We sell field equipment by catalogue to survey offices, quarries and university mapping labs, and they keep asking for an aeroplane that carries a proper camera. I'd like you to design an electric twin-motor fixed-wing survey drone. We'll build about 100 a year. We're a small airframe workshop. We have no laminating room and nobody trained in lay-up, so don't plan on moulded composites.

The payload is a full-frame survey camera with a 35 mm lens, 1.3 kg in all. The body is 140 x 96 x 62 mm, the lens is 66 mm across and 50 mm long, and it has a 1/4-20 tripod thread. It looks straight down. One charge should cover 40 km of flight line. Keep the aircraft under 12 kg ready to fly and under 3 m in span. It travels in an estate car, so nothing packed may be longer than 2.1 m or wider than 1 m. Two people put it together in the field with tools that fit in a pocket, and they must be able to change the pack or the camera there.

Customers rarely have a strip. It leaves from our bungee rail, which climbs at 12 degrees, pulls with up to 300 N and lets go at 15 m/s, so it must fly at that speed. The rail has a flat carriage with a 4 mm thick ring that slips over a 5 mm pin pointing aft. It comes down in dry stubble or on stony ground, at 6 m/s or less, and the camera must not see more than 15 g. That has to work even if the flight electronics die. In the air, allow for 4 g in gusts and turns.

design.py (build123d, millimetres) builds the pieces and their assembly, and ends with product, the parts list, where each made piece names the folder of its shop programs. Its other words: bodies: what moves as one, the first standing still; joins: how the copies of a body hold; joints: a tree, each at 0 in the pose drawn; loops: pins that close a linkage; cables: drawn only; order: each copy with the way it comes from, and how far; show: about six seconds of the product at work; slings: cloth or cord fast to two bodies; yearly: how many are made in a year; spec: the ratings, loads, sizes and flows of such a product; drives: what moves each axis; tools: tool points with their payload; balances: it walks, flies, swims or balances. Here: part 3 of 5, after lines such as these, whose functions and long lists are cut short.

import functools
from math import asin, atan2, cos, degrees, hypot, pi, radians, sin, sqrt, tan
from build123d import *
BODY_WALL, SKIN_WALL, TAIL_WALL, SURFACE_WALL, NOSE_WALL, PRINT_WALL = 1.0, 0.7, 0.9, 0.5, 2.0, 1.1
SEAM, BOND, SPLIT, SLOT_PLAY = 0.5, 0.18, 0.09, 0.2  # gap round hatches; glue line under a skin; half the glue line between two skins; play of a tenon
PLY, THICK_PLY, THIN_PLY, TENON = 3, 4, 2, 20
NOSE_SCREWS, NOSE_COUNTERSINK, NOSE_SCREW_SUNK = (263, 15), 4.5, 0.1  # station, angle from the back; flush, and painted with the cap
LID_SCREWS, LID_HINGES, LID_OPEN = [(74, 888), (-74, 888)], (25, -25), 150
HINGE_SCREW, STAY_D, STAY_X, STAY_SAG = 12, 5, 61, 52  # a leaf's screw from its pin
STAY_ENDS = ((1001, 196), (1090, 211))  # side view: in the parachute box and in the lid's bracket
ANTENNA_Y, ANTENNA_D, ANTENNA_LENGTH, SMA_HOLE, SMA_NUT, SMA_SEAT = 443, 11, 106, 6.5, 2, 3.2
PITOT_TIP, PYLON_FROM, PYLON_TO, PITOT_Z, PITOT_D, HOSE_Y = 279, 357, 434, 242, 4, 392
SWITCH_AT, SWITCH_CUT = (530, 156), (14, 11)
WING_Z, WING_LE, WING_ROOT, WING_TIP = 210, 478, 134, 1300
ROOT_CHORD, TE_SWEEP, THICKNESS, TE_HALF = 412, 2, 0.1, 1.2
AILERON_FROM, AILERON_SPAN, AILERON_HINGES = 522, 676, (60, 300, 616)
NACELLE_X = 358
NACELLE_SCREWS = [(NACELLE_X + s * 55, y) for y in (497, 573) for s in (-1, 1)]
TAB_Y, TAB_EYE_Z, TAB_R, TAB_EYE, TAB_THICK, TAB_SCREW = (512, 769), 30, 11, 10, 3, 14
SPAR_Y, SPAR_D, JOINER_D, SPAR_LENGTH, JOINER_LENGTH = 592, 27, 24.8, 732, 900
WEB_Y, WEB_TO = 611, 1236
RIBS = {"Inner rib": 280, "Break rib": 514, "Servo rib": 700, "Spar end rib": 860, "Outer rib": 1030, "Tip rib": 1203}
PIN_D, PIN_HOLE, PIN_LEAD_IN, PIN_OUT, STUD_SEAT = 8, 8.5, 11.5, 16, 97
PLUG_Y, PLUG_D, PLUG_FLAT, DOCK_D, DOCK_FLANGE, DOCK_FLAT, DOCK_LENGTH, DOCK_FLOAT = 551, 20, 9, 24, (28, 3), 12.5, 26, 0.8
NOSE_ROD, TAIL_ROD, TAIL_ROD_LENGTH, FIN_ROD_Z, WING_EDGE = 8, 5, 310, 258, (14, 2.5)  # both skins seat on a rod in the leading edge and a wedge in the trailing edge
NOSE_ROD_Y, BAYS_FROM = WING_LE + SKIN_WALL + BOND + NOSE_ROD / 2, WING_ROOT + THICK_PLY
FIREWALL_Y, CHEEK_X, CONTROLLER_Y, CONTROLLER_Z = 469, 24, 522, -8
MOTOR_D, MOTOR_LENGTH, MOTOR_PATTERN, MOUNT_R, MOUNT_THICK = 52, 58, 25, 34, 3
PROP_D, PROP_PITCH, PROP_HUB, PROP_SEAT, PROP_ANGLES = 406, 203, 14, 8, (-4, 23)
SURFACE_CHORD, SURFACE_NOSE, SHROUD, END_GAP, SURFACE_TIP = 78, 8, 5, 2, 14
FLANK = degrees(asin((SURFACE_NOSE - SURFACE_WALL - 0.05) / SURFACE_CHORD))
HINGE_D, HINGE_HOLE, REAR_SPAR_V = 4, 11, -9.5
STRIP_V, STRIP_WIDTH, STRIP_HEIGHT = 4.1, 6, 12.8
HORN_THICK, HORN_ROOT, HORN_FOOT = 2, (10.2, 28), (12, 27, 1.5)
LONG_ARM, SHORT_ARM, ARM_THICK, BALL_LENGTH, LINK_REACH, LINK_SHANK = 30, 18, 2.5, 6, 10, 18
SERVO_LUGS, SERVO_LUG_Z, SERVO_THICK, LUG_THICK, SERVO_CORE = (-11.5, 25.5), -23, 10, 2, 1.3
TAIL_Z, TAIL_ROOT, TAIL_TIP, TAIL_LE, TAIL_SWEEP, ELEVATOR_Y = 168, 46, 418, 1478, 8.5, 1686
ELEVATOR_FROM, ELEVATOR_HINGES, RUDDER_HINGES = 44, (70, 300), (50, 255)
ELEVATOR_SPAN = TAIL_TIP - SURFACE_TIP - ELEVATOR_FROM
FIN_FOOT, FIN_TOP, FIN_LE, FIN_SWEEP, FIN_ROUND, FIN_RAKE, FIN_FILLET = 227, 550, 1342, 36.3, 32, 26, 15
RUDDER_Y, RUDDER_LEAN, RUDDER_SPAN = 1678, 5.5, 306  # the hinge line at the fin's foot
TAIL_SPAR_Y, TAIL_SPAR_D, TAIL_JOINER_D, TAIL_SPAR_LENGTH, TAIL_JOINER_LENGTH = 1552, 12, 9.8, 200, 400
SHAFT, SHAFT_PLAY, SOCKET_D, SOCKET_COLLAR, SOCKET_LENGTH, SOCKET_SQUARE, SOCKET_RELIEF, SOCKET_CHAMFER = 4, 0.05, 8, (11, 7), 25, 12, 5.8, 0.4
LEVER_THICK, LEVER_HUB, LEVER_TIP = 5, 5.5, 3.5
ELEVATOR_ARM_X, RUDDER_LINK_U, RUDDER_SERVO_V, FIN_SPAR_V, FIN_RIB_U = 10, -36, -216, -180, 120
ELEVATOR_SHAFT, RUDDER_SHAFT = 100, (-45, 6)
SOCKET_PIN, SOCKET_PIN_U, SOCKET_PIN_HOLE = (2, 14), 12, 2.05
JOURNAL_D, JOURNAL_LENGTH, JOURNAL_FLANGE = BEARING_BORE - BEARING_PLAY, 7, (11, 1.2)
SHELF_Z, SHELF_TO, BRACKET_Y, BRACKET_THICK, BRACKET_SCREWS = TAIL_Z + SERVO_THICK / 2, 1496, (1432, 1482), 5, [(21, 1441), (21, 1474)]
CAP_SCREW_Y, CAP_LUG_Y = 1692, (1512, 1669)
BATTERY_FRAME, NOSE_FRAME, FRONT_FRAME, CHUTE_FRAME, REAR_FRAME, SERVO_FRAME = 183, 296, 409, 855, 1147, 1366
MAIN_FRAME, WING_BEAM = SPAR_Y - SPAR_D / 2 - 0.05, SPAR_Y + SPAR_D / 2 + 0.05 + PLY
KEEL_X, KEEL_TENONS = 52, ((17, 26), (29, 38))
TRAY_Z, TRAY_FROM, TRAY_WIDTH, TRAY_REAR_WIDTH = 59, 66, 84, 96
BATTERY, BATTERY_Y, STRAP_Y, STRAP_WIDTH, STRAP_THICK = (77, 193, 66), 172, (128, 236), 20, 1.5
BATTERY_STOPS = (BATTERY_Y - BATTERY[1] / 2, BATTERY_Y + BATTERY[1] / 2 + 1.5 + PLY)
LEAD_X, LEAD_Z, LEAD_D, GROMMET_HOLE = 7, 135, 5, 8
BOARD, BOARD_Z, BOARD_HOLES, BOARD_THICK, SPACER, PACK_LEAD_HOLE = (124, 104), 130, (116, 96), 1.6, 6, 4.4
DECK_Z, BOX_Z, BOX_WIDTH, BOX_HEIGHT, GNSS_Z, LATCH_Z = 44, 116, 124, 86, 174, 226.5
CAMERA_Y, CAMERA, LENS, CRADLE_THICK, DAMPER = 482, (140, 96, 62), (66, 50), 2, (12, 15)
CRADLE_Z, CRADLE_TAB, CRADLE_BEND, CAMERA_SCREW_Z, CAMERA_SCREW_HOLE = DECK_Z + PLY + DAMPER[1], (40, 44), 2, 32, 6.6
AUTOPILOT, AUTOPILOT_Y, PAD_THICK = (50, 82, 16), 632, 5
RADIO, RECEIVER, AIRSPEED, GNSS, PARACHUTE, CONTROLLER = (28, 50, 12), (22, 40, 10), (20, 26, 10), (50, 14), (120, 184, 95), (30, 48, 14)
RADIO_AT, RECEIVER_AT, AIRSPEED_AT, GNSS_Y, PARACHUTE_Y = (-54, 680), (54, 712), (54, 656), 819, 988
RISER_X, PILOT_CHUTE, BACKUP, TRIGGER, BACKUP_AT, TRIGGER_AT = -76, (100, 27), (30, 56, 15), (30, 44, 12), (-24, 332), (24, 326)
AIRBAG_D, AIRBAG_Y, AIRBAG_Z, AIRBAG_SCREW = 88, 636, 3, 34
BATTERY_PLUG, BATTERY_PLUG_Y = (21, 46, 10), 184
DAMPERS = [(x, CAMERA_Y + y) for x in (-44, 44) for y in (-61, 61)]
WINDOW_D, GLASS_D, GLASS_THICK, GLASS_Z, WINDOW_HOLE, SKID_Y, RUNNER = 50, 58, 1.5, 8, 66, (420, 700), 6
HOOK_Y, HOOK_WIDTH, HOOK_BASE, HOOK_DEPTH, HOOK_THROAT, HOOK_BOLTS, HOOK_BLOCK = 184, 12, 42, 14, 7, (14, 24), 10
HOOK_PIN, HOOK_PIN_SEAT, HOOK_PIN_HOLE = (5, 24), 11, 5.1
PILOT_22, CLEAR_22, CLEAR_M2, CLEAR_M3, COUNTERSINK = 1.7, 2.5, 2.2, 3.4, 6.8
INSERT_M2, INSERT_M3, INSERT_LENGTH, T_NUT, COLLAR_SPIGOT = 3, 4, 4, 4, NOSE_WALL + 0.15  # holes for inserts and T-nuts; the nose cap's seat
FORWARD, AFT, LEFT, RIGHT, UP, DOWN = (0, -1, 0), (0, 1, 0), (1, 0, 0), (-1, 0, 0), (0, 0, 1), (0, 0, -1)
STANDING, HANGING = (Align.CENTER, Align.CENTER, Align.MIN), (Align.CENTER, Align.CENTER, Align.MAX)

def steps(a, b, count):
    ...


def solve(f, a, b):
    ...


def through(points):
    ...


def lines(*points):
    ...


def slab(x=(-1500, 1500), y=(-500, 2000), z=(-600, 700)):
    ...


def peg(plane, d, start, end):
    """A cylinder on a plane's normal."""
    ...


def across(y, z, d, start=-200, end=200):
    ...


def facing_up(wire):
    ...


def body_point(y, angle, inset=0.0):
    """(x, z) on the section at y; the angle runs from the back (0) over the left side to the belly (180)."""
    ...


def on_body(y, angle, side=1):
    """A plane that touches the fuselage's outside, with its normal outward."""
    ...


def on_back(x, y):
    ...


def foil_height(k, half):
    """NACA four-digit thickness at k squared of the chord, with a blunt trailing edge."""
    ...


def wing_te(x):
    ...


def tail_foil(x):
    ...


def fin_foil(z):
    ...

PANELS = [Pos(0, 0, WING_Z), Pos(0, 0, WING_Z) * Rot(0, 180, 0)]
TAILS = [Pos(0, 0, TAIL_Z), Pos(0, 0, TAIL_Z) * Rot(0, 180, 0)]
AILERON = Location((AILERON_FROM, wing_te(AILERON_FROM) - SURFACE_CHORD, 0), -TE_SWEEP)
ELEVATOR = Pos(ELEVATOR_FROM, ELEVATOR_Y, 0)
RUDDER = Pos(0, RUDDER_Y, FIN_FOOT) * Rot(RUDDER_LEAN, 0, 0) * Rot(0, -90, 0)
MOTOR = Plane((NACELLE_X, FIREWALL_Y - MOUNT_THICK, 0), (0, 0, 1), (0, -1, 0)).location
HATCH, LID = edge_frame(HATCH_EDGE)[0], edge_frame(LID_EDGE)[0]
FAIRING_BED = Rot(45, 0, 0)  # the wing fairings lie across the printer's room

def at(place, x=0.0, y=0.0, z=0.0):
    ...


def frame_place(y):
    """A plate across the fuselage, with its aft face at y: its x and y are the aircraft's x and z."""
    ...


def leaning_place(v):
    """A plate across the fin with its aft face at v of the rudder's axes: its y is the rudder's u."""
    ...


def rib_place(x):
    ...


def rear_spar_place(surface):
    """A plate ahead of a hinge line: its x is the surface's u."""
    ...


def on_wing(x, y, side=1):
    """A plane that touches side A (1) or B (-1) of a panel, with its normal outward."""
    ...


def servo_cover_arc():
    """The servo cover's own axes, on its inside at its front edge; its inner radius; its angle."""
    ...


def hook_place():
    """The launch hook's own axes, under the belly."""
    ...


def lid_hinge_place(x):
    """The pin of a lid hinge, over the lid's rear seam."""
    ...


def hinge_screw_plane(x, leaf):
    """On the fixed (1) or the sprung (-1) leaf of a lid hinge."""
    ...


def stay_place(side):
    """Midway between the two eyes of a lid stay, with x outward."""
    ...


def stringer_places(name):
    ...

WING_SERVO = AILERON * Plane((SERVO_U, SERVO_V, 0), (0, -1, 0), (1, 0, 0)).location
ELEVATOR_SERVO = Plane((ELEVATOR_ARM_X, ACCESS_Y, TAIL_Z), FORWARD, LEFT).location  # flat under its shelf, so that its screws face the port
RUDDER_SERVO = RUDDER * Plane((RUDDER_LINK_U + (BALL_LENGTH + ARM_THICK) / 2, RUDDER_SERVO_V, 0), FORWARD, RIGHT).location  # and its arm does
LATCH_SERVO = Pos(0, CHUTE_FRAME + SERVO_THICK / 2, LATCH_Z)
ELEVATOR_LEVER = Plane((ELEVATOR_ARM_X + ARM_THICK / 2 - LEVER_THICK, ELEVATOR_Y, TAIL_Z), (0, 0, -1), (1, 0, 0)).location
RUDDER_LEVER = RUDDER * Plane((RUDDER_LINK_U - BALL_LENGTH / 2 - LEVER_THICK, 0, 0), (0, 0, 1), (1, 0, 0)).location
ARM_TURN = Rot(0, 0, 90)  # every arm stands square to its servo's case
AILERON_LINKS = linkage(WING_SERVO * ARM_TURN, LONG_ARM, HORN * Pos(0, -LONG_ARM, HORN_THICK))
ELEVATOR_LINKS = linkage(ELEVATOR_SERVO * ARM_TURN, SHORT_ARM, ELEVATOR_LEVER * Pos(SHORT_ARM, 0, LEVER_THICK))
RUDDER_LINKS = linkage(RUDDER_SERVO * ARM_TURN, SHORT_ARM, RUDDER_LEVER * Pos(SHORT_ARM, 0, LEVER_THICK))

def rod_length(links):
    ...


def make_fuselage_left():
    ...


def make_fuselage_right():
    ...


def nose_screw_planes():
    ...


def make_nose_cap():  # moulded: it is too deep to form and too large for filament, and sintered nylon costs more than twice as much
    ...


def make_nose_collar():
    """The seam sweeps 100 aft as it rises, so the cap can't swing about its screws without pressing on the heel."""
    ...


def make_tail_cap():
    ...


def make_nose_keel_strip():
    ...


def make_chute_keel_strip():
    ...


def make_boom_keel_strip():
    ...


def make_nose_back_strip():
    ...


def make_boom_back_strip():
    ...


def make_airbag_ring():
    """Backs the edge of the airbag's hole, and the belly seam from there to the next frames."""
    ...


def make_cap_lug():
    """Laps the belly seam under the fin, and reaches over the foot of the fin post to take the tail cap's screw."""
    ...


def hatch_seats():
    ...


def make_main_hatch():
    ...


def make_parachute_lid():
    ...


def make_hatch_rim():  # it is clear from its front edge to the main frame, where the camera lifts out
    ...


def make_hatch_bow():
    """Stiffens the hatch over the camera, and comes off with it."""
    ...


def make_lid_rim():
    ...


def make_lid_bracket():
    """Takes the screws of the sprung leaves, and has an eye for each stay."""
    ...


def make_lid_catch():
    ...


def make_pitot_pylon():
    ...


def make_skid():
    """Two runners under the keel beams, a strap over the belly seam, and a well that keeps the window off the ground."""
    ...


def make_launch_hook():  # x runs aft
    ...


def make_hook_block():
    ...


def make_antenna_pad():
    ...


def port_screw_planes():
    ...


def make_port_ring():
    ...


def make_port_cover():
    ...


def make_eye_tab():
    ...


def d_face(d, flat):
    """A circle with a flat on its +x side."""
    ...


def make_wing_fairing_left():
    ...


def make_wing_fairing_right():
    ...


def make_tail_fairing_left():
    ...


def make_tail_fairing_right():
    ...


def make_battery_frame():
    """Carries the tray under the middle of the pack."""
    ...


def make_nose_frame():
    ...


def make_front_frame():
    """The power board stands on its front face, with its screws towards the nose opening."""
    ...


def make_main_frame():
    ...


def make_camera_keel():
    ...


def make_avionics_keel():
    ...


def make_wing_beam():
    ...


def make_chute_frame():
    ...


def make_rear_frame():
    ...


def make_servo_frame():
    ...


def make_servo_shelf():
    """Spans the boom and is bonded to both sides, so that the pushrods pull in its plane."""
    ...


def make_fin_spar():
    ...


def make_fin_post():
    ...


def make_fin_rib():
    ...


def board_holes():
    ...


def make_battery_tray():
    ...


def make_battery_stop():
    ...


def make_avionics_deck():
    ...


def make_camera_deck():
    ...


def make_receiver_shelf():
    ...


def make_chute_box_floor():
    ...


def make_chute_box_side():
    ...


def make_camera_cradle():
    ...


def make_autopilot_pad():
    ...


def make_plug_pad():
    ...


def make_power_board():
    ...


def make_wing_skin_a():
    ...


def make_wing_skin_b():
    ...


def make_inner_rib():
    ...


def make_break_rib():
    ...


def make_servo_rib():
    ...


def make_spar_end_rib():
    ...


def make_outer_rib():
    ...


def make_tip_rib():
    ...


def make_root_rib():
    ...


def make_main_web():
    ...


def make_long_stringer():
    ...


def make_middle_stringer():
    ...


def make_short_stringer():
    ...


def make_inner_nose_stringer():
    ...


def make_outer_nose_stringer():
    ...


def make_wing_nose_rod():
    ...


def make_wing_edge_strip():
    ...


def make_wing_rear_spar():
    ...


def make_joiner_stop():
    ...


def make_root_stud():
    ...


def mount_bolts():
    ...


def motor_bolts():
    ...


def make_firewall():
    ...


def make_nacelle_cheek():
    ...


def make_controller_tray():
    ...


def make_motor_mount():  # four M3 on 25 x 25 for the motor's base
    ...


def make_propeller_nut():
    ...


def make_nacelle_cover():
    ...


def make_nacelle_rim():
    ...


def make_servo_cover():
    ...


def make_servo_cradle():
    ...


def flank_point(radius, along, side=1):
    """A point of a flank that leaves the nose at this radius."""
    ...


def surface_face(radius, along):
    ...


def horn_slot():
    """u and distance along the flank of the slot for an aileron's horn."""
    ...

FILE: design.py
def make_aileron_end_rib():
    with BuildPart() as rib:
        extrude(surface_face(SURFACE_NOSE - SURFACE_WALL - 0.1, 68), PLY)
    return rib.part


def make_socket_rib():
    with BuildPart() as rib:
        add(make_aileron_end_rib())
        Hole((SOCKET_D + 0.1) / 2)
    return rib.part


def make_socket_block():  # it fills the nose round the socket's shank
    with BuildPart() as block:
        with BuildSketch():
            add(surface_face(SURFACE_NOSE - SURFACE_WALL - 0.1, 10))
            split(bisect_by=Plane.YZ.offset(STRIP_V), keep=Keep.BOTTOM)
            Circle((SOCKET_D + 0.1) / 2, mode=Mode.SUBTRACT)
            Rectangle(SOCKET_D, 5.5, align=(Align.MIN, Align.CENTER), mode=Mode.SUBTRACT)
        extrude(amount=SOCKET_LENGTH - SOCKET_COLLAR[1] - PLY)
        add(across(0, SOCKET_PIN_U - PLY, SOCKET_PIN_HOLE + 0.15), mode=Mode.SUBTRACT)
    return block.part


def make_surface_tip():
    def section(t):
        f = sqrt(1 - (0.97 * t) ** 2)
        nose, tail = SURFACE_NOSE * f, SURFACE_CHORD - SURFACE_TIP * (1 - f)
        points = [(nose * 0.1, nose), (nose * 0.1, -nose), (tail, -0.65), (tail, 0.65)]
        return rib_place(SURFACE_TIP * t) * Wire([Edge.make_three_point_arc(points[0], (-nose, 0), points[1]), *lines(*points[1:], points[0])])

    with BuildPart() as tip:
        add(Solid.make_loft([section(sin(a)) for a in steps(0, pi / 2, 5)[:-1] + [1.5]]))
        add(across(0, 0, SOCKET_D - 0.1, -PLY, 1))
        for u, front, back, end in ((0, 6.4, 1.5, 58), (9, 4.6, 0.9, 54)):
            with BuildSketch(Plane.YZ.offset(u)):
                Polygon((6, -front), (end, -back), (end, back), (6, front), align=None)
        loft(mode=Mode.SUBTRACT)
    return tip.part


def make_aileron_horn():
    front, back = HORN_ROOT
    floor = [(v, flank_point(SURFACE_NOSE - SURFACE_WALL - 0.15, v)[1]) for v in HORN_ROOT]
    with BuildPart() as horn:
        with BuildSketch():
            Polygon((front, -9.5), (-3, 2.6 - LONG_ARM), (3, -2.6 - LONG_ARM), (back, -8), *floor[::-1], align=None)
            with Locations((0, -LONG_ARM)):
                Circle(4)
                Circle(CLEAR_M2 / 2, mode=Mode.SUBTRACT)
        extrude(amount=HORN_THICK)
    return horn.part


def make_horn_foot():
    (u0, u1), (near, far) = horn_slot()
    with BuildPart() as foot:
        with BuildSketch():
            RectangleRounded(*HORN_FOOT[:2], 3)
            Rectangle(u1 - u0, far - near, mode=Mode.SUBTRACT)
        extrude(amount=HORN_FOOT[2])
    return foot.part


def make_drive_socket():  # the shank is knurled
    collar_d, collar = SOCKET_COLLAR
    with BuildPart() as socket:
        Cylinder(collar_d / 2, collar, align=HANGING)
        Cylinder(SOCKET_D / 2, SOCKET_LENGTH - collar, align=STANDING)
        chamfer(edges().sort_by(Axis.Z)[-1], SOCKET_CHAMFER)
        Box(SHAFT + SHAFT_PLAY, SHAFT + SHAFT_PLAY, 2 * SOCKET_LENGTH, mode=Mode.SUBTRACT)
        add(peg(Plane.XY, SOCKET_RELIEF, SOCKET_SQUARE - collar, SOCKET_LENGTH), mode=Mode.SUBTRACT)
        add(peg(Plane((0, 0, -collar / 2), z_dir=(1, 0, 0)), 3, 0, collar_d), mode=Mode.SUBTRACT)  # M3
        add(peg(Plane((0, 0, SOCKET_PIN_U), z_dir=AFT), SOCKET_PIN_HOLE, -SOCKET_D, SOCKET_D), mode=Mode.SUBTRACT)  # a pin into the spar clocks the square to the chord
    return socket.part


def make_shaft_journal():
    with BuildPart() as journal:
        Cylinder(JOURNAL_FLANGE[0] / 2, JOURNAL_FLANGE[1], align=STANDING)
        Cylinder(JOURNAL_D / 2, JOURNAL_LENGTH, align=STANDING)
        chamfer(edges().sort_by(Axis.Z)[-1], SOCKET_CHAMFER)
        Box(SHAFT + SHAFT_PLAY, SHAFT + SHAFT_PLAY, 3 * JOURNAL_LENGTH, mode=Mode.SUBTRACT)
    return journal.part


def make_lever():
    lean = asin((LEVER_HUB - LEVER_TIP) / SHORT_ARM)
    flank = [(c + r * sin(lean), r * cos(lean)) for c, r in ((0, LEVER_HUB), (SHORT_ARM, LEVER_TIP))]
    with BuildPart() as lever:
        with BuildSketch():
            with BuildLine():
                low = [(x, -y) for x, y in flank]
                ThreePointArc(flank[0], (-LEVER_HUB, 0), low[0])
                Line(*low)
                ThreePointArc(low[1], (SHORT_ARM + LEVER_TIP, 0), flank[1])
                Line(*flank)
            make_face()
            Rectangle(SHAFT + SHAFT_PLAY, SHAFT + SHAFT_PLAY, mode=Mode.SUBTRACT)
            with Locations((SHORT_ARM, 0)):
                Circle(1, mode=Mode.SUBTRACT)  # M2
        extrude(amount=LEVER_THICK)
        add(peg(Plane((0, 0, LEVER_THICK / 2), z_dir=(-1, 0, 0)), 3, 0, 10), mode=Mode.SUBTRACT)  # M3
    return lever.part


def square_shaft(length):
    with BuildPart() as shaft:
        Box(length, SHAFT, SHAFT, align=(Align.MIN, Align.CENTER, Align.CENTER))
    return shaft.part


def make_elevator_shaft():
    return square_shaft(ELEVATOR_SHAFT)


def make_rudder_shaft():
    return square_shaft(RUDDER_SHAFT[1] - RUDDER_SHAFT[0])


def tube(outside, inside, length):
    """Along +x from the origin."""
    with BuildPart() as part:
        with BuildSketch(Plane.YZ):
            Circle(outside / 2)
            if inside:
                Circle(inside / 2, mode=Mode.SUBTRACT)
        extrude(amount=length)
    return part.part


def make_aileron_rod():  # M2 at both ends
    return tube(2, 0, rod_length(AILERON_LINKS))


def make_elevator_rod():
    return tube(2, 0, rod_length(ELEVATOR_LINKS))


def make_rudder_rod():
    return tube(2, 0, rod_length(RUDDER_LINKS))


# ---------------------------------------------------------------- bought fasteners
def make_cap_screw(d, length):
    head = {2: 3.8, 3: 5.5}[d]
    with BuildPart() as screw:
        Cylinder(head / 2, d, align=STANDING)
        chamfer(edges().sort_by(Axis.Z)[-1], 0.15)
        Cylinder(d / 2, length, align=HANGING)
        with BuildSketch(Plane.XY.offset(d)):
            RegularPolygon((d - 0.5) / 2, 6, major_radius=False)
        extrude(amount=-0.55 * d, mode=Mode.SUBTRACT)
    return screw.part


def make_pan_screw(d, length):
    """M2, M3, or a 2.2 tapping screw with a point."""
    head, height, point = {2: (4, 1.6, 0), 3: (5.6, 2.4, 0), 2.2: (4.2, 1.83, 1.76)}[d]
    with BuildPart() as screw:
        Cylinder(head / 2, height, align=STANDING)
        fillet(edges().sort_by(Axis.Z)[-1], height / 2)
        Cylinder(d / 2, length - point, align=HANGING)
        if point:
            with Locations((0, 0, -length)):
                Cone(0.2, d / 2, point, align=STANDING)
        with Locations((0, 0, height)):
            for angle in (0, 90):
                Box(head / 2, d / 5, height, rotation=(0, 0, angle), mode=Mode.SUBTRACT)
    return screw.part


def make_countersunk_screw(d, length):
    with BuildPart() as screw:
        Cone(d / 2, 1.12 * d, 0.62 * d, align=HANGING)
        Cylinder(d / 2, length, align=HANGING)
        with BuildSketch():
            RegularPolygon(d / 3, 6, major_radius=False)
        extrude(amount=-0.4 * d, mode=Mode.SUBTRACT)
    return screw.part


def make_dowel(d, length):
    with BuildPart() as dowel:
        Cylinder(d / 2, length, align=STANDING)
        chamfer(edges().filter_by(GeomType.CIRCLE), d / 10)
    return dowel.part


def make_set_screw():
    with BuildPart() as screw:
        Cylinder(1.5, 3, align=HANGING)
        chamfer(edges().sort_by(Axis.Z)[0], 0.35)
        with BuildSketch():
            RegularPolygon(0.75, 6, major_radius=False)
        extrude(amount=-1.2, mode=Mode.SUBTRACT)
    return screw.part


def make_nut(d):
    with BuildPart() as nut:
        with BuildSketch():
            RegularPolygon({2: 4, 3: 5.5}[d] / 2, 6, major_radius=False)
            Circle(d / 2, mode=Mode.SUBTRACT)
        extrude(amount=0.8 * d)
    return nut.part


def make_t_nut():  # its prongs are left off
    with BuildPart() as nut:
        Cylinder(4.75, 0.8, align=STANDING)
        Cylinder(T_NUT / 2, 2.8, align=HANGING)
        Hole(1.5)
    return nut.part


def make_wing_nut():
    with BuildPart() as nut:
        Cone(6, 4.8, 7.8, align=STANDING)
        with BuildSketch(Plane.XZ):
            for s in (1, -1):
                Polygon(*[(s * 4, 2.8), (s * 11.4, 7.2), (s * 15, 13.8), (s * 10.2, 15.6), (s * 4, 7.8)][::s], align=None)
        extrude(amount=1.2, both=True)
        Hole(3)
    return nut.part


def make_ring(outside, inside, height, align=STANDING):
    """A washer, spacer, insert or small bearing."""
    with BuildPart() as ring:
        Cylinder(outside / 2, height, align=align)
        Hole(inside / 2)
    return ring.part


def make_camera_screw():
    with BuildPart() as screw:
        with BuildSketch():
            Circle(8)
            with PolarLocations(9, 10):
                Circle(1.8, mode=Mode.SUBTRACT)
        extrude(amount=5)
        Cylinder(6.35 / 2, CRADLE_THICK + 5, align=HANGING)  # 1/4-20
    return screw.part


# ---------------------------------------------------------------- bought drives
def stator_teeth():
    with BuildSketch() as teeth:
        Circle(21.2)
        Circle(19.8, mode=Mode.SUBTRACT)
        with PolarLocations(20.5, 12, 15):
            Rectangle(3, 2, mode=Mode.SUBTRACT)
        with PolarLocations(14.5, 12):
            Rectangle(11, 3.4)
    return teeth.sketch


def make_motor_stator():
    with BuildPart() as stator:
        Cylinder(MOTOR_D / 2 - 1, 7, align=STANDING)
        with Locations((MOTOR_D / 2, 0)):
            Box(12, 16, 7, align=STANDING)  # the leads leave here
        Cylinder(10, 44, align=STANDING)
        extrude(Pos(0, 0, 14) * stator_teeth(), 24)
        Hole(8)
        with PolarLocations(17, 3, 90, 180, endpoint=True):
            Cylinder(5, 14, mode=Mode.SUBTRACT)
        with Locations(*motor_bolts()):
            Cylinder(1.5, 6.5, align=STANDING, mode=Mode.SUBTRACT)  # M3
    return stator.part


def make_motor_winding():
    with BuildPart() as winding:
        with BuildSketch(Plane.XZ):
            with Locations((14.8, 26)):
                RectangleRounded(9.6, 34, 3)
        revolve(axis=Axis.Z)
        extrude(Pos(0, 0, 14) * stator_teeth(), 24, mode=Mode.SUBTRACT)
        with PolarLocations(17, 12, 15):
            Box(10, 1.2, 100, mode=Mode.SUBTRACT)
    return winding.part


def make_motor_bell():
    rim, seat = MOTOR_D / 2, PROP_SEAT / 2
    with BuildPart() as bell:
        with BuildSketch(Plane.XZ):
            Polygon((0, 1), (seat, 1), (seat, 47), (9, 47), (9, 50), (rim - 2, 46), (rim - 2, 42), (rim, 42), (rim, 48), (rim - 2, 50.5), (10, 54.5),
                    (10, MOTOR_LENGTH), (seat, MOTOR_LENGTH), (seat, MOTOR_LENGTH + 28), (0, MOTOR_LENGTH + 28), align=None)
        revolve(axis=Axis.Z)
        with BuildSketch(Plane.XY.offset(44)):
            with PolarLocations(17.5, 10):
                Trapezoid(10.8, 9.5, 72, rotation=90)
            fillet(vertices(), 1.8)
        extrude(amount=14, mode=Mode.SUBTRACT)
    return bell.part


def make_motor_can():
    with BuildPart() as can:
        with BuildSketch(Plane.XY.offset(8)):
            Circle(MOTOR_D / 2)
            Circle(MOTOR_D / 2 - 1.8, mode=Mode.SUBTRACT)
        extrude(amount=34)
        with Locations((0, 0, 26)):
            with PolarLocations(23, 14):
                Box(2.8, 7.5, 24)  # magnets
    return can.part


def make_propeller():
    rows = [(8, 17, 11), (16, 18.5, 9.6), (28, 22, 7.6), (45, 28, 5.6), (70, 34, 4.4), (100, 34, 3.6), (135, 29, 2.8), (165, 21.5, 2), (188, 15, 1.5), (198, 11, 1.1), (PROP_D / 2, 6, 0.8)]  # radius, chord, thickness

    def section(radius, chord, thick):
        place = rib_place(radius) * Location((0, PROP_HUB / 2), min(degrees(atan2(PROP_PITCH, 2 * pi * radius)), 1.1 * radius))
        points = [tuple(at(place, chord * (0.45 - k * k), (foil_height(abs(k), thick / 2) - (TE_HALF - SKIN_WALL - 0.2) * k * k) * (1 if k > 0 else -1))) for k in steps(1, -1, 12)]
        return Wire([through(points), *lines(points[-1], points[0])])

    one = Solid.make_loft([section(*row) for row in rows])
    with BuildPart() as propeller:
        Cylinder(14, PROP_HUB, align=STANDING)
        add([one, one.rotate(Axis.Z, 180)])
        Hole((PROP_SEAT + 0.05) / 2)
    return propeller.part


def make_servo_case():  # 30 x 10 x 35
    with BuildPart() as case:
        add(slab((-8, 22), (-SERVO_THICK / 2, SERVO_THICK / 2), (-40, -6)))
        fillet(edges().filter_by(Axis.Y), 1.5)
        with Locations((0, 0, -6)):
            Cylinder(4.6, 2, align=STANDING)
        with BuildSketch(Plane.XZ.offset(SERVO_THICK / 2 - LUG_THICK)):
            with Locations((sum(SERVO_LUGS) / 2, SERVO_LUG_Z)):
                SlotCenterToCenter(SERVO_LUGS[1] - SERVO_LUGS[0], 7)
            with Locations(*((x, SERVO_LUG_Z) for x in SERVO_LUGS)):
                Circle(1.15, mode=Mode.SUBTRACT)
        extrude(amount=LUG_THICK)
        Cylinder(3.05, 12.1, align=HANGING, mode=Mode.SUBTRACT)
    return case.part


def spline_face(play=0.0):
    """The 25-tooth servo spline."""
    return facing_up(Wire.make_polygon([(r * cos(k * pi / 25), r * sin(k * pi / 25)) for k in range(50) for r in [(3, 2.7)[k % 2] + play]]))


def make_servo_output():
    with BuildPart() as output:
        extrude(spline_face(), -3.5)
        with Locations((0, 0, -3.5)):
            Cylinder(3, 8.5, align=HANGING)
        Cylinder(1.5, 6, align=HANGING, mode=Mode.SUBTRACT)  # M3
    return output.part


def make_servo_arm(reach):
    with BuildPart() as arm:
        with BuildSketch():
            Polygon((0, -4), (reach, -3), (reach, 3), (0, 4), align=None)
            with Locations((reach, 0)):
                Circle(3)
                Circle(1, mode=Mode.SUBTRACT)  # M2
        extrude(amount=ARM_THICK / 2, both=True)
        with Locations((0, 0, ARM_THICK / 2)):
            Cylinder(4.5, 3 + ARM_THICK / 2, align=HANGING)
        extrude(spline_face(0.02), -3, mode=Mode.SUBTRACT)
        Hole(1.6)
    return arm.part


def make_link_ball():
    with BuildPart() as ball:
        Cylinder(1.8, BALL_LENGTH, align=STANDING)
        with Locations((0, 0, BALL_LENGTH / 2)):
            Sphere(2.75)
        Hole(1.025)
    return ball.part


def make_link_eye():
    with BuildPart() as eye:
        with Locations((0, 0, BALL_LENGTH / 2)):
            Cylinder(4.25, 3)
            add(across(0, 0, 4.5, 3.4, LINK_SHANK))
            Sphere(2.8, mode=Mode.SUBTRACT)
            add(across(0, 0, 2, LINK_REACH - 2, LINK_SHANK), mode=Mode.SUBTRACT)  # M2
    return eye.part


def make_hinge_fork():
    """The fixed half of a pinned hinge point; x is its pin."""
    with BuildPart() as fork:
        add(peg(Plane.XZ, HINGE_D, 2.8, 20))
        with BuildSketch(Plane.YZ.offset(0.8), Plane.YZ.offset(-2)):
            Circle(2.5)
            Rectangle(4, 2.4, align=(Align.MAX, Align.CENTER))
        extrude(amount=1.2)
        add(across(0, 0, 1.2, -1, 1))
    return fork.part


def make_hinge_tongue():
    with BuildPart() as tongue:
        add(peg(Plane.XZ, HINGE_D, -14, -2.8))
        with BuildSketch(Plane.YZ):
            Circle(2.5)
            Rectangle(4, 2.4, align=(Align.MIN, Align.CENTER))
            Circle(0.63, mode=Mode.SUBTRACT)
        extrude(amount=0.75, both=True)
    return tongue.part


def make_lid_hinge_leaf(way_out):
    """The fixed leaf (1) with the pin, or the sprung leaf (-1); x is the pin."""
    knuckles = [(-6, -2.6), (2.6, 6)] if way_out > 0 else [(-2.5, 2.5)]
    with BuildPart() as leaf:
        add(slab((-6, 6), sorted((2.4 * way_out, 16 * way_out)), (-1.7, -0.9)))
        for span in knuckles:
            add([across(0, 0, 3.4, *span), slab(span, sorted((0, 3 * way_out)), (-1.7, -0.9))])
        add(across(0, 0, 1.6, -6, 6) if way_out > 0 else across(0, 0, 1.7), mode=Mode.ADD if way_out > 0 else Mode.SUBTRACT)
        with Locations((0, way_out * HINGE_SCREW, 0)):
            Hole(CLEAR_22 / 2)
    return leaf.part

# The stays come taut well past 90 deg and stretch up to the end of the range: they take more than the 2 J from the airflow, and keep the lid 60 off the fin.
def make_lid_stay():  # it hangs slack beside the parachute box, and its knots are left off
    half, out = (Vector(STAY_ENDS[1]) - Vector(STAY_ENDS[0])).length / 2, 8
    with BuildPart() as stay:
        with BuildLine():
            FilletPolyline((0, -half, 0), (out, -half, 0), (out, 0, -STAY_SAG), (out, half, 0), (0, half, 0), radius=4)
        with BuildSketch(Plane((0, -half, 0), z_dir=LEFT)):
            Circle(STAY_D / 2)
        sweep()
    return stay.part


# ---------------------------------------------------------------- bought equipment
def make_case(size, corner=2.0, ports=()):
    """A cased unit that stands on z = 0, with keyed sockets (x, y, z, angle about z) let into its sides."""
    with BuildPart() as case:
        Box(*size, align=STANDING)
        fillet(edges(), corner)
        for x, y, z, angle in ports:
            with Locations(Location((x, y, z), angle)):
                Box(5.5, 3, 3.2, mode=Mode.SUBTRACT)
    return case.part


def make_autopilot():
    width, length, height = AUTOPILOT
    sides = [(s * width / 2, y, height / 2, 90) for s in (1, -1) for y in (-32, -23, -14, 14, 23, 32)]
    return make_case(AUTOPILOT, 3, sides + [(x, length / 2, height / 2, 0) for x in (-15, -5, 5, 15)])


def make_controller():
    with BuildPart() as controller:
        add(make_case(CONTROLLER))
        with Locations((0, 0, CONTROLLER[2])):
            with GridLocations(3.5, 0, 7, 1):
                Box(2, CONTROLLER[1], 7, mode=Mode.SUBTRACT)
    return controller.part


def make_satellite_receiver():
    with BuildPart() as puck:
        Cylinder(GNSS[0] / 2, GNSS[1], align=STANDING)
        fillet(edges().sort_by(Axis.Z)[-1], 5)
    return puck.part


def make_battery_strap():
    width, height = BATTERY[0], BATTERY[2] + PLY
    with BuildPart() as strap:
        with BuildSketch(Plane.XZ):
            Rectangle(width + 2 * STRAP_THICK, height + 2 * STRAP_THICK)
            fillet(vertices().group_by(Axis.Y)[-1], 4 + STRAP_THICK)
            fillet(vertices().group_by(Axis.Y)[0], STRAP_THICK)
            with BuildSketch(mode=Mode.SUBTRACT):
                Rectangle(width, height)
                fillet(vertices().group_by(Axis.Y)[-1], 4)
        extrude(amount=STRAP_WIDTH / 2, both=True)
    return strap.part


def battery_coupling(reach, half=9):
    """The keyed nose of the pack's plug, from the mating face along y."""
    return Solid.extrude(Plane.XZ * Face(Wire.make_polygon([(-half, 1.5), (half, 1.5), (half, 6), (6.5, 8.5), (-half, 8.5)])), (0, reach, 0))


def make_battery_socket():  # the pack's half, with the sheltered contacts
    with BuildPart() as socket:
        add(make_case(BATTERY_PLUG, 1) & slab(y=(-50, 0)))
        add(battery_coupling(-10.5), mode=Mode.SUBTRACT)
    return socket.part


def make_battery_plug():
    with BuildPart() as plug:
        add(make_case(BATTERY_PLUG, 1) & slab(y=(0, 50)))
        add(battery_coupling(-10, 9.02))
    return plug.part


def make_grommet():
    with BuildPart() as grommet:
        Cylinder(GROMMET_HOLE / 2, PLY, align=STANDING)
        Cylinder(GROMMET_HOLE / 2 + 1.5, 1.5, align=HANGING)
        with Locations((0, 0, PLY)):
            Cylinder(GROMMET_HOLE / 2 + 1.5, 1.5, align=STANDING)
        Hole(LEAD_D / 2)
    return grommet.part


def make_camera():
    with BuildPart() as camera:
        add(make_case(CAMERA, 4))
        with BuildSketch(Plane.XZ):
            Polygon((0, 0), (0, 3 - LENS[1]), (LENS[0] / 2 - 7, 3 - LENS[1]), (LENS[0] / 2 - 4, -LENS[1]), (LENS[0] / 2, -LENS[1]), (LENS[0] / 2, -14), (LENS[0] / 2 - 3, -11), (LENS[0] / 2 - 3, 0), align=None)
        revolve(axis=Axis.Z)
        add(peg(Plane((0, CAMERA[1] / 2, CAMERA_SCREW_Z - CRADLE_THICK), z_dir=(0, -1, 0)), 6.35, 0, 7), mode=Mode.SUBTRACT)  # 1/4-20
    return camera.part


def make_damper():
    d, height = DAMPER
    with BuildPart() as damper:
        Cylinder(d / 2, height, align=STANDING)
        with Locations((0, 0, height / 2)):
            Torus(d / 2 + 4.5, 6, mode=Mode.SUBTRACT)
        with Locations((0, 0, 0), (0, 0, height)):
            Cylinder(1.5, 12, mode=Mode.SUBTRACT)  # M3
    return damper.part


def make_wing_plug():
    with BuildPart() as plug:
        extrude(d_face(PLUG_D, PLUG_FLAT), 14)
        Cylinder(PLUG_D / 2 + 1, 1.5, align=HANGING)
        extrude(Rot(0, 0, -90) * d_face(15, 6), -11.5)  # keyed nose
        chamfer(faces().sort_by(Axis.Z)[0].edges(), 0.6)
    return plug.part


def make_socket_insert(play=0.0):
    """The contacts' carrier, which floats in the socket's shell so that only joiner, pin and stud carry the wing. With play, the room for it."""
    with BuildPart() as insert:
        add([peg(Plane.XY, PLUG_D - 1 + 2 * play, -DOCK_LENGTH, -1.6), peg(Plane.XY, PLUG_D + 1 + 2 * play, -20, -18)])
        if not play:
            extrude(Rot(0, 0, -90) * d_face(15.2, 6.1), -12, mode=Mode.SUBTRACT)
            chamfer(faces().sort_by(Axis.Z)[-1].inner_wires()[0].edges(), 1.2)
    return insert.part


def make_wing_socket():
    with BuildPart() as socket:
        Cylinder(DOCK_D / 2, DOCK_LENGTH, align=HANGING)
        extrude(d_face(DOCK_FLANGE[0], DOCK_FLAT), -DOCK_FLANGE[1])
        add([make_socket_insert(DOCK_FLOAT), peg(Plane.XY, PLUG_D + 2 + 2 * DOCK_FLOAT, -1.6, 1)], mode=Mode.SUBTRACT)
    return socket.part


def make_pilot_chute():  # its spring is held down by the lid, and throws it clear
    with BuildPart() as chute:
        Cylinder(PILOT_CHUTE[0] / 2, PILOT_CHUTE[1], align=STANDING)
        fillet(edges().sort_by(Axis.Z)[-1], 5)
    return chute.part


def make_airbag():  # stowed, with its cover flush in the belly
    height = DECK_Z - AIRBAG_Z
    with BuildPart() as airbag:
        Cylinder(AIRBAG_D / 2, height, align=STANDING)
        chamfer(edges().filter_by(GeomType.CIRCLE), 1)
        with BuildSketch():  # the cover's edge
            Circle(AIRBAG_D / 2 - 3)
            Circle(AIRBAG_D / 2 - 3.6, mode=Mode.SUBTRACT)
        extrude(amount=1, mode=Mode.SUBTRACT)
        with Locations((AIRBAG_SCREW, 0, height), (-AIRBAG_SCREW, 0, height)):
            Hole(1.5, 7)  # M3
    return airbag.part


def make_antenna_socket():  # SMA bulkhead jack
    with BuildPart() as socket:
        with BuildSketch(Plane.XY.offset(-SMA_SEAT)):
            RegularPolygon(4, 6, major_radius=False)
        extrude(amount=-2)
        Cylinder(6.35 / 2, 16)
    return socket.part


def make_antenna_nut():  # 1/4-36
    with BuildPart() as nut:
        with BuildSketch():
            RegularPolygon(4, 6, major_radius=False)
            Circle(6.35 / 2, mode=Mode.SUBTRACT)
        extrude(amount=SMA_NUT)
    return nut.part


def make_antenna():
    with BuildPart() as antenna:
        with BuildSketch(Plane.XZ):
            r = ANTENNA_D / 2
            Polygon((0, 8), (6.35 / 2, 8), (6.35 / 2, 0), (r - 0.5, 0), (r - 0.5, 9), (r + 0.5, 10), (r + 0.5, 26), (r, 28), (r - 0.3, ANTENNA_LENGTH), (0, ANTENNA_LENGTH), align=None)
        revolve(axis=Axis.Z)
        fillet(edges().filter_by(GeomType.CIRCLE).sort_by(Axis.Z)[-1], 2.5)
    return antenna.part


def make_pitot_tube():
    with BuildPart() as pitot:
        with BuildLine(Plane.YZ):
            FilletPolyline((PITOT_TIP, PITOT_Z), (HOSE_Y, PITOT_Z), (HOSE_Y, PITOT_Z - 18), radius=5)
        with BuildSketch(Plane(frame_place(PITOT_TIP))):
            with Locations((0, PITOT_Z)):
                Circle(PITOT_D / 2)
                Circle(0.7, mode=Mode.SUBTRACT)
        sweep()
        fillet(faces().sort_by(Axis.Y)[0].outer_wire().edges(), 1.2)
    return pitot.part


def make_arming_switch():
    width, height = (size - 0.3 for size in SWITCH_CUT)
    with BuildPart() as switch:
        with BuildSketch():
            RectangleRounded(width, height, 1.5)
        extrude(amount=-12)
        Box(width + 3, height + 3, 1.2, align=STANDING)
        with BuildSketch(Plane.XZ):
            Polygon((-5, 1), (5, 1), (5, 1.8), (0, 2), (-5, 4), align=None)
        extrude(amount=3.5, both=True)
        with BuildSketch(Plane.XZ):  # snap ears
            for s in (1, -1):
                Polygon(*[(s * (width / 2 - 0.1), -6), (s * (width / 2 + 0.7), -BODY_WALL - 0.7), (s * (width / 2 - 0.1), -BODY_WALL - 0.7)][::s], align=None)
        extrude(amount=2, both=True)
    return switch.part


# ---------------------------------------------------------------- where the copies stand
def flank_place(side, x, y, z):
    """On the left (1) or right (-1) flank, with z outward and y up."""
    return Plane((side * x, y, z), (0, side, 0), (side, 0, 0)).location


def on_panels(*places):
    return [panel * place for panel in PANELS for place in places]


def on_tails(*places):
    return [tail * place for tail in TAILS for place in places]


def copies(piece, places):
    return [place * piece for place in places]


HERE, OVER, SIDES = Location(), Rot(180, 0, 0), (1, -1)
AILERONS, ELEVATORS = on_panels(AILERON), on_tails(ELEVATOR)
SURFACES = [(place, AILERON_HINGES) for place in AILERONS] + [(place, ELEVATOR_HINGES) for place in ELEVATORS] + [(RUDDER, RUDDER_HINGES)]
TAIL_SURFACES = [(place, ELEVATOR_SPAN) for place in ELEVATORS] + [(RUDDER, RUDDER_SPAN)]
SURFACE_SPANS = [(place, AILERON_SPAN) for place in AILERONS] + TAIL_SURFACES
TAIL_ROD_PLACE = Location((TAIL_ROOT + PLY + 0.5, tail_foil(TAIL_ROOT + PLY + 0.5)[0] + TAIL_WALL + SPLIT + TAIL_ROD / 2 / cos(radians(TAIL_SWEEP)), 0), TAIL_SWEEP)
FIN_ROD_PLACE = Pos(0, fin_foil(FIN_ROD_Z)[0] + (BODY_WALL + 1.5 * SPLIT + TAIL_ROD / 2) / cos(radians(FIN_SWEEP)), FIN_ROD_Z) * Rot(-FIN_SWEEP, 0, 0) * Rot(0, -90, 0)
HORN_FOOT_PLACE = Rot(FLANK, 0, 0) * Pos(*(sum(span) / 2 for span in horn_slot()), -SURFACE_NOSE - SPLIT - HORN_FOOT[2])
HINGES = [place * Pos(u, 0, 0) for place, stations in SURFACES for u in stations]
STRIP = Pos(PLY, STRIP_V + STRIP_WIDTH / 2, 0)
SOCKETS = [place * Plane((0, 0, 0), (0, 0, 1), (1, 0, 0)).location for place, _ in TAIL_SURFACES]
LEVERS = [ELEVATOR_LEVER, RUDDER_LEVER]
SET_SCREWS = [place * Pos(SHAFT / 2 + 3, 0, -SOCKET_COLLAR[1] / 2) * Rot(0, 90, 0) for place in SOCKETS] + [place * Pos(-SHAFT / 2 - 3, 0, LEVER_THICK / 2) * Rot(0, -90, 0) for place in LEVERS]
SERVOS = [*on_panels(WING_SERVO), ELEVATOR_SERVO, RUDDER_SERVO, LATCH_SERVO]
LUGS = [Pos(x, LUG_THICK - SERVO_THICK / 2, SERVO_LUG_Z) * Rot(-90, 0, 0) for x in SERVO_LUGS]
ARMS = [servo * ARM_TURN for servo in SERVOS]
BOLTED_LUGS = [servo * lug for servo in (ELEVATOR_SERVO, LATCH_SERVO) for lug in LUGS]
LINKS = [*on_panels(*AILERON_LINKS), *ELEVATOR_LINKS, *RUDDER_LINKS]
ROD = Pos(LINK_REACH, 0, BALL_LENGTH / 2)
MOTORS = on_panels(MOTOR)
PROPELLERS = [Plane(at(motor, 0, 0, MOTOR_LENGTH), (sin(radians(angle)), 0, cos(radians(angle))), (0, -1, 0)).location for motor, angle in zip(MOTORS, PROP_ANGLES)]
SERVO_COVER_PLACE = AILERON * servo_cover_arc()[0]
TABS = [flank_place(side, WING_ROOT - 0.1 - TAB_THICK, y, WING_Z) for side in SIDES for y in TAB_Y]
TAB_FIXINGS = [tab * Pos(x, 0, 0) for tab in TABS for x in (-TAB_SCREW, TAB_SCREW)]
STUD_SEATS = [flank_place(side, STUD_SEAT, TAB_Y[1], WING_Z) * OVER for side in SIDES]
BOARD_PLACE = frame_place(FRONT_FRAME - PLY - SPACER) * Pos(0, BOARD_Z)
BOARD_FIXINGS = [BOARD_PLACE * Pos(*p) for p in board_holes()]
CRADLE = Pos(0, CAMERA_Y, CRADLE_Z)
HOOK_FIXINGS = [hook_place() * Pos(0, y, 0) for y in HOOK_BOLTS]
NOSE_FIXINGS, PORT_FIXINGS = ([plane.location for plane in planes] for planes in (nose_screw_planes(), port_screw_planes()))
HATCH_FIXINGS = [seat.location for seat in hatch_seats()]
HINGE_FIXINGS = [hinge_screw_plane(x, leaf).location for leaf in (1, -1) for x in LID_HINGES]
ANTENNA = on_back(0, ANTENNA_Y).location
SWITCH = Plane(on_body(SWITCH_AT[0], solve(lambda a: body_point(SWITCH_AT[0], a)[1] - SWITCH_AT[1], 0, 180)).origin + (0.2, 0, 0), (0, 1, 0), (1, 0, 0)).location
DECK_TOP, BATTERY_TOP = DECK_Z + PLY, TRAY_Z + PLY + BATTERY[2]
AUTOPILOT_PLACE = Pos(0, AUTOPILOT_Y, DECK_TOP + PAD_THICK)
ROOT_RIB = rib_place(WING_ROOT)
DOCKS = on_panels(ROOT_RIB * Pos(PLUG_Y, 0, -0.2))
PARACHUTE_PLACE = Pos(0, PARACHUTE_Y, BOX_Z + THIN_PLY)

if __name__ == "__main__":
    tapping_screw, m2_screw, m2_nut, m2_insert = make_pan_screw(2.2, 6.5), make_pan_screw(2, 6), make_nut(2), make_ring(INSERT_M2, 2, INSERT_LENGTH, HANGING)
    assembly = Compound(children=[
        HERE * make_fuselage_left(),  # Fuselage left-1
        HERE * make_fuselage_right(),  # Fuselage right-1
        HERE * make_nose_cap(),  # Nose cap-1
        HERE * make_nose_collar(),  # Nose collar-1
        *copies(m2_insert, [place * Pos(0, 0, -COLLAR_SPIGOT - 0.1) for place in NOSE_FIXINGS]),  # Nose insert
        *copies(make_countersunk_screw(2, 6), [place * Pos(0, 0, -NOSE_SCREW_SUNK) for place in NOSE_FIXINGS]),  # Nose screw
        HERE * make_tail_cap(),  # Tail cap-1
        HERE * make_cap_lug(),  # Cap lug-1
        on_body(CAP_SCREW_Y, 180).location * tapping_screw,  # Cap screw-1
        HATCH * make_main_hatch(),  # Main hatch-1
        HERE * make_hatch_rim(),  # Hatch rim-1
        HERE * make_hatch_bow(),  # Hatch bow-1
        *copies(m2_insert, [place * Pos(0, 0, -BODY_WALL - BOND - 0.1) for place in HATCH_FIXINGS]),  # Hatch insert
        *copies(m2_screw, HATCH_FIXINGS),  # Hatch screw
        HERE * make_port_ring(),  # Port ring-1
        HERE * make_port_cover(),  # Port cover-1
        *copies(tapping_screw, PORT_FIXINGS),  # Port screw
        LID * make_parachute_lid(),  # Parachute lid-1
        HERE * make_lid_rim(),  # Lid rim-1
        HERE * make_lid_catch(),  # Lid catch-1
        *copies(tapping_screw, [on_back(*p).location for p in LID_SCREWS]),  # Catch screw
        *copies(make_lid_hinge_leaf(1), [lid_hinge_place(x) for x in LID_HINGES]),  # Lid hinge fixed leaf
        *copies(make_lid_hinge_leaf(-1), [lid_hinge_place(x) for x in LID_HINGES]),  # Lid hinge sprung leaf
        *copies(make_pan_screw(2.2, 9.5), HINGE_FIXINGS),  # Hinge screw
        HERE * make_lid_bracket(),  # Lid bracket-1
        *copies(make_lid_stay(), [stay_place(side) for side in SIDES]),  # Lid stay
        HERE * make_pitot_pylon(),  # Pitot pylon-1
        HERE * make_pitot_tube(),  # Pitot tube-1
        ANTENNA * make_antenna_socket(),  # Antenna socket-1
        HERE * make_antenna_pad(),  # Antenna pad-1
        ANTENNA * make_antenna_nut(),  # Antenna nut-1
        ANTENNA * Pos(0, 0, SMA_NUT) * make_antenna(),  # Antenna-1
        SWITCH * make_arming_switch(),  # Arming switch-1
        HERE * make_skid(),  # Skid-1
        Pos(0, CAMERA_Y, GLASS_Z) * Cylinder(GLASS_D / 2, GLASS_THICK, align=STANDING),  # Camera window-1
        hook_place() * rib_place(-HOOK_WIDTH / 2) * make_launch_hook(),  # Launch hook-1
        hook_place() * Pos(0, HOOK_BASE - HOOK_PIN_SEAT, -HOOK_THROAT - HOOK_PIN[0] / 2) * Rot(-90, 0, 0) * make_dowel(*HOOK_PIN),  # Hook pin-1
        HERE * make_hook_block(),  # Hook block-1
        *copies(make_countersunk_screw(3, 25), [place * Pos(0, 0, -HOOK_DEPTH) * OVER for place in HOOK_FIXINGS]),  # Hook screw
        *copies(make_nut(3), [place * Pos(0, 0, HOOK_BLOCK - 2.4) for place in HOOK_FIXINGS]),  # Hook nut
        FAIRING_BED.inverse() * make_wing_fairing_left(),  # Wing fairing left-1
        FAIRING_BED.inverse() * make_wing_fairing_right(),  # Wing fairing right-1
        *copies(make_eye_tab(), TABS),  # Eye tab
        *copies(make_ring(INSERT_M3, 3, INSERT_LENGTH, HANGING), TAB_FIXINGS),  # Tab insert
        *copies(make_countersunk_screw(3, 8), [place * Pos(0, 0, TAB_THICK) for place in TAB_FIXINGS]),  # Tab screw
        HERE * make_tail_fairing_left(),  # Tail fairing left-1
        HERE * make_tail_fairing_right(),  # Tail fairing right-1
        HERE * make_nose_keel_strip(),  # Nose keel strip-1
        HERE * make_chute_keel_strip(),  # Chute keel strip-1
        HERE * make_boom_keel_strip(),  # Boom keel strip-1
        HERE * make_nose_back_strip(),  # Nose back strip-1
        HERE * make_boom_back_strip(),  # Boom back strip-1
        HERE * make_airbag_ring(),  # Airbag ring-1

        frame_place(BATTERY_FRAME) * make_battery_frame(),  # Battery frame-1
        frame_place(NOSE_FRAME) * make_nose_frame(),  # Nose frame-1
        *copies(make_grommet(), [frame_place(NOSE_FRAME) * Pos(side * LEAD_X, LEAD_Z) for side in SIDES]),  # Lead grommet
        frame_place(FRONT_FRAME) * make_front_frame(),  # Front frame-1
        frame_place(MAIN_FRAME) * make_main_frame(),  # Main frame-1
        frame_place(WING_BEAM) * make_wing_beam(),  # Wing beam-1
        frame_place(CHUTE_FRAME) * make_chute_frame(),  # Chute frame-1
        frame_place(REAR_FRAME) * make_rear_frame(),  # Rear frame-1
        frame_place(SERVO_FRAME) * make_servo_frame(),  # Servo frame-1
        Pos(0, 0, SHELF_Z) * make_servo_shelf(),  # Servo shelf-1
        leaning_place(FIN_SPAR_V) * make_fin_spar(),  # Fin spar-1
        leaning_place(REAR_SPAR_V) * make_fin_post(),  # Fin post-1
        RUDDER * rib_place(FIN_RIB_U) * make_fin_rib(),  # Fin rib-1
        Pos(0, 0, TRAY_Z) * make_battery_tray(),  # Battery tray-1
        *copies(make_battery_stop(), [Pos(0, 0, TRAY_Z) * frame_place(y) for y in BATTERY_STOPS]),  # Battery stop
        Pos(0, 0, DECK_Z) * make_camera_deck(),  # Camera deck-1
        Pos(0, 0, DECK_Z) * make_avionics_deck(),  # Avionics deck-1
        *copies(make_camera_keel(), [rib_place(side * KEEL_X - PLY / 2) for side in SIDES]),  # Camera keel
        *copies(make_avionics_keel(), [rib_place(side * KEEL_X - PLY / 2) for side in SIDES]),  # Avionics keel
        Pos(0, 0, GNSS_Z) * make_receiver_shelf(),  # Receiver shelf-1
        Pos(0, 0, BOX_Z) * make_chute_box_floor(),  # Chute box floor-1
        *copies(make_chute_box_side(), [Pos(0, 0, BOX_Z + THIN_PLY + BOX_HEIGHT / 2) * rib_place(x) for x in (BOX_WIDTH / 2, -BOX_WIDTH / 2 - THIN_PLY)]),  # Chute box side
        Pos(0.2 - WING_ROOT, SPAR_Y, WING_Z) * tube(SPAR_D, JOINER_D + 0.2, 2 * WING_ROOT - 0.4),  # Joiner sleeve-1
        Pos(-JOINER_LENGTH / 2, SPAR_Y, WING_Z) * tube(JOINER_D, 21, JOINER_LENGTH),  # Wing joiner-1
        Pos(-TAIL_JOINER_LENGTH / 2, TAIL_SPAR_Y, TAIL_Z) * tube(TAIL_JOINER_D, 8, TAIL_JOINER_LENGTH),  # Tail joiner-1
        *copies(make_wing_socket(), DOCKS),  # Wing socket
        *copies(make_socket_insert(), DOCKS),  # Socket insert
        *copies(make_ring(12, 6.4, 1.6), STUD_SEATS),  # Wing washer
        *copies(make_wing_nut(), [place * Pos(0, 0, 1.6) for place in STUD_SEATS]),  # Wing nut

        Pos(0, BATTERY_Y, TRAY_Z + PLY) * make_case(BATTERY, 4),  # Battery-1
        *copies(make_battery_strap(), [Pos(0, y, (TRAY_Z + BATTERY_TOP) / 2) for y in STRAP_Y]),  # Battery strap
        Pos(0, BATTERY_PLUG_Y, BATTERY_TOP) * make_plug_pad(),  # Plug pad-1
        Pos(0, BATTERY_PLUG_Y, BATTERY_TOP + PAD_THICK) * make_battery_socket(),  # Battery socket-1
        Pos(0, BATTERY_PLUG_Y, BATTERY_TOP + PAD_THICK) * make_battery_plug(),  # Battery plug-1
        BOARD_PLACE * make_power_board(),  # Power board-1
        *copies(make_ring(6, 3.2, SPACER, HANGING), BOARD_FIXINGS),  # Board spacer
        *copies(make_pan_screw(3, 12), [place * Pos(0, 0, BOARD_THICK) for place in BOARD_FIXINGS]),  # Board screw
        *copies(make_t_nut(), [place * Pos(0, 0, -SPACER - PLY) * OVER for place in BOARD_FIXINGS]),  # Board nut
        Pos(0, AUTOPILOT_Y, DECK_TOP) * make_autopilot_pad(),  # Autopilot pad-1
        AUTOPILOT_PLACE * make_autopilot(),  # Autopilot-1
        Pos(*RADIO_AT, DECK_TOP) * make_case(RADIO),  # Telemetry radio-1
        Pos(*RECEIVER_AT, DECK_TOP) * make_case(RECEIVER),  # Control receiver-1
        Pos(*AIRSPEED_AT, DECK_TOP) * make_case(AIRSPEED),  # Airspeed sensor-1
        Pos(0, GNSS_Y, GNSS_Z + PLY) * make_satellite_receiver(),  # Satellite receiver-1
        *copies(make_damper(), [Pos(*p, DECK_TOP) for p in DAMPERS]),  # Damper
        *copies(make_pan_screw(3, 8), [Pos(*p, DECK_Z) * OVER for p in DAMPERS]),  # Deck screw
        *copies(make_pan_screw(3, 6), [Pos(*p, CRADLE_Z + CRADLE_THICK) for p in DAMPERS]),  # Cradle screw
        CRADLE * make_camera_cradle(),  # Camera cradle-1
        CRADLE * Pos(0, 0, CRADLE_THICK) * make_camera(),  # Camera-1
        CRADLE * Pos(0, CAMERA[1] / 2 + CRADLE_THICK, CAMERA_SCREW_Z) * Rot(-90, 0, 0) * make_camera_screw(),  # Camera screw-1
        PARACHUTE_PLACE * make_case(PARACHUTE, 20),  # Parachute-1
        PARACHUTE_PLACE * Pos(0, 0, PARACHUTE[2]) * make_pilot_chute(),  # Pilot chute-1
        Pos(0, AIRBAG_Y, AIRBAG_Z) * make_airbag(),  # Airbag-1
        *copies(make_pan_screw(3, 8), [Pos(side * AIRBAG_SCREW, AIRBAG_Y, DECK_TOP) for side in SIDES]),  # Airbag screw
        Pos(*TRIGGER_AT, TRAY_Z + PLY) * make_case(TRIGGER),  # Recovery trigger-1
        Pos(*BACKUP_AT, TRAY_Z + PLY) * make_case(BACKUP),  # Backup battery-1

        *copies(make_wing_skin_a(), PANELS),  # Wing skin A
        *copies(make_wing_skin_b(), PANELS),  # Wing skin B
        *copies(make_root_rib(), on_panels(ROOT_RIB)),  # Root rib
        *copies(make_inner_rib(), on_panels(rib_place(RIBS["Inner rib"]))),  # Inner rib
        *copies(make_break_rib(), on_panels(rib_place(RIBS["Break rib"]))),  # Break rib
        *copies(make_servo_rib(), on_panels(rib_place(RIBS["Servo rib"]))),  # Servo rib
        *copies(make_spar_end_rib(), on_panels(rib_place(RIBS["Spar end rib"]))),  # Spar end rib
        *copies(make_outer_rib(), on_panels(rib_place(RIBS["Outer rib"]))),  # Outer rib
        *copies(make_tip_rib(), on_panels(rib_place(RIBS["Tip rib"]))),  # Tip rib
        *copies(make_main_web(), on_panels(frame_place(WEB_Y + PLY))),  # Main web
        *copies(make_wing_rear_spar(), on_panels(rear_spar_place(AILERON))),  # Wing rear spar
        *copies(make_long_stringer(), on_panels(*stringer_places("Long stringer"))),  # Long stringer
        *copies(make_middle_stringer(), on_panels(*stringer_places("Middle stringer"))),  # Middle stringer
        *copies(make_short_stringer(), on_panels(*stringer_places("Short stringer"))),  # Short stringer
        *copies(make_inner_nose_stringer(), on_panels(*stringer_places("Inner nose stringer"))),  # Inner nose stringer
        *copies(make_outer_nose_stringer(), on_panels(*stringer_places("Outer nose stringer"))),  # Outer nose stringer
        *copies(make_wing_nose_rod(), on_panels(Pos(BAYS_FROM, NOSE_ROD_Y, 0))),  # Wing nose rod
        *copies(make_wing_edge_strip(), on_panels(Location((BAYS_FROM + 0.6, wing_te(BAYS_FROM + 0.6), 0), -TE_SWEEP))),  # Wing edge strip
        *copies(tube(SPAR_D, JOINER_D + 0.2, SPAR_LENGTH), on_panels(Pos(WING_ROOT, SPAR_Y, 0))),  # Spar tube
        *copies(make_joiner_stop(), on_panels(Pos(0, SPAR_Y, 0) * rib_place(JOINER_LENGTH / 2 + 0.3))),  # Joiner stop
        *copies(tube(PIN_D, 0, 2 * PIN_OUT), on_panels(Pos(WING_ROOT - PIN_OUT, TAB_Y[0], 0))),  # Locating pin
        *copies(make_root_stud(), on_panels(ROOT_RIB * Pos(TAB_Y[1], 0, THICK_PLY) * OVER)),  # Root stud
        *copies(make_wing_plug(), on_panels(ROOT_RIB * Pos(PLUG_Y, 0, 0))),  # Wing plug
        *copies(make_firewall(), on_panels(Pos(NACELLE_X, 0, 0) * frame_place(FIREWALL_Y + THICK_PLY))),  # Firewall
        *copies(make_nacelle_cheek(), on_panels(*(rib_place(NACELLE_X + side * CHEEK_X - PLY / 2) for side in SIDES))),  # Nacelle cheek
        *copies(make_controller_tray(), on_panels(Pos(NACELLE_X, CONTROLLER_Y, CONTROLLER_Z - PLY))),  # Controller tray
        *copies(make_controller(), on_panels(Pos(NACELLE_X, CONTROLLER_Y, CONTROLLER_Z))),  # Motor controller
        *copies(make_nacelle_rim(), PANELS),  # Nacelle rim
        *copies(make_nacelle_cover(), PANELS),  # Nacelle cover
        *copies(tapping_screw, on_panels(*(on_wing(*p).location for p in NACELLE_SCREWS))),  # Nacelle screw
        *copies(make_motor_mount(), [motor * OVER for motor in MOTORS]),  # Motor mount
        *copies(make_countersunk_screw(3, 8), [motor * Pos(*p, -MOUNT_THICK) * OVER for motor in MOTORS for p in motor_bolts()]),  # Motor screw
        *copies(make_cap_screw(3, 8), [motor * Pos(*p) for motor in MOTORS for p in mount_bolts()]),  # Mount screw
        *copies(make_t_nut(), [motor * Pos(*p, -MOUNT_THICK - THICK_PLY) * OVER for motor in MOTORS for p in mount_bolts()]),  # Mount nut
        *copies(make_motor_stator(), MOTORS),  # Motor stator
        *copies(make_motor_winding(), MOTORS),  # Motor winding
        *copies(make_ring(16, PROP_SEAT + 0.04, 5), [motor * Pos(0, 0, z) for motor in MOTORS for z in (2, 39)]),  # Motor bearing
        *copies(make_motor_can(), MOTORS),  # Motor can
        *copies(make_motor_bell(), MOTORS),  # Motor bell
        *copies(make_propeller(), PROPELLERS),  # Propeller
        *copies(make_ring(16, 8.4, 1.6), [place * Pos(0, 0, PROP_HUB) for place in PROPELLERS]),  # Propeller washer
        *copies(make_propeller_nut(), [place * Pos(0, 0, PROP_HUB + 1.6) for place in PROPELLERS]),  # Propeller nut
        *copies(make_servo_cradle(), AILERONS),  # Servo cradle
        *copies(make_servo_cover(), on_panels(SERVO_COVER_PLACE)),  # Servo cover
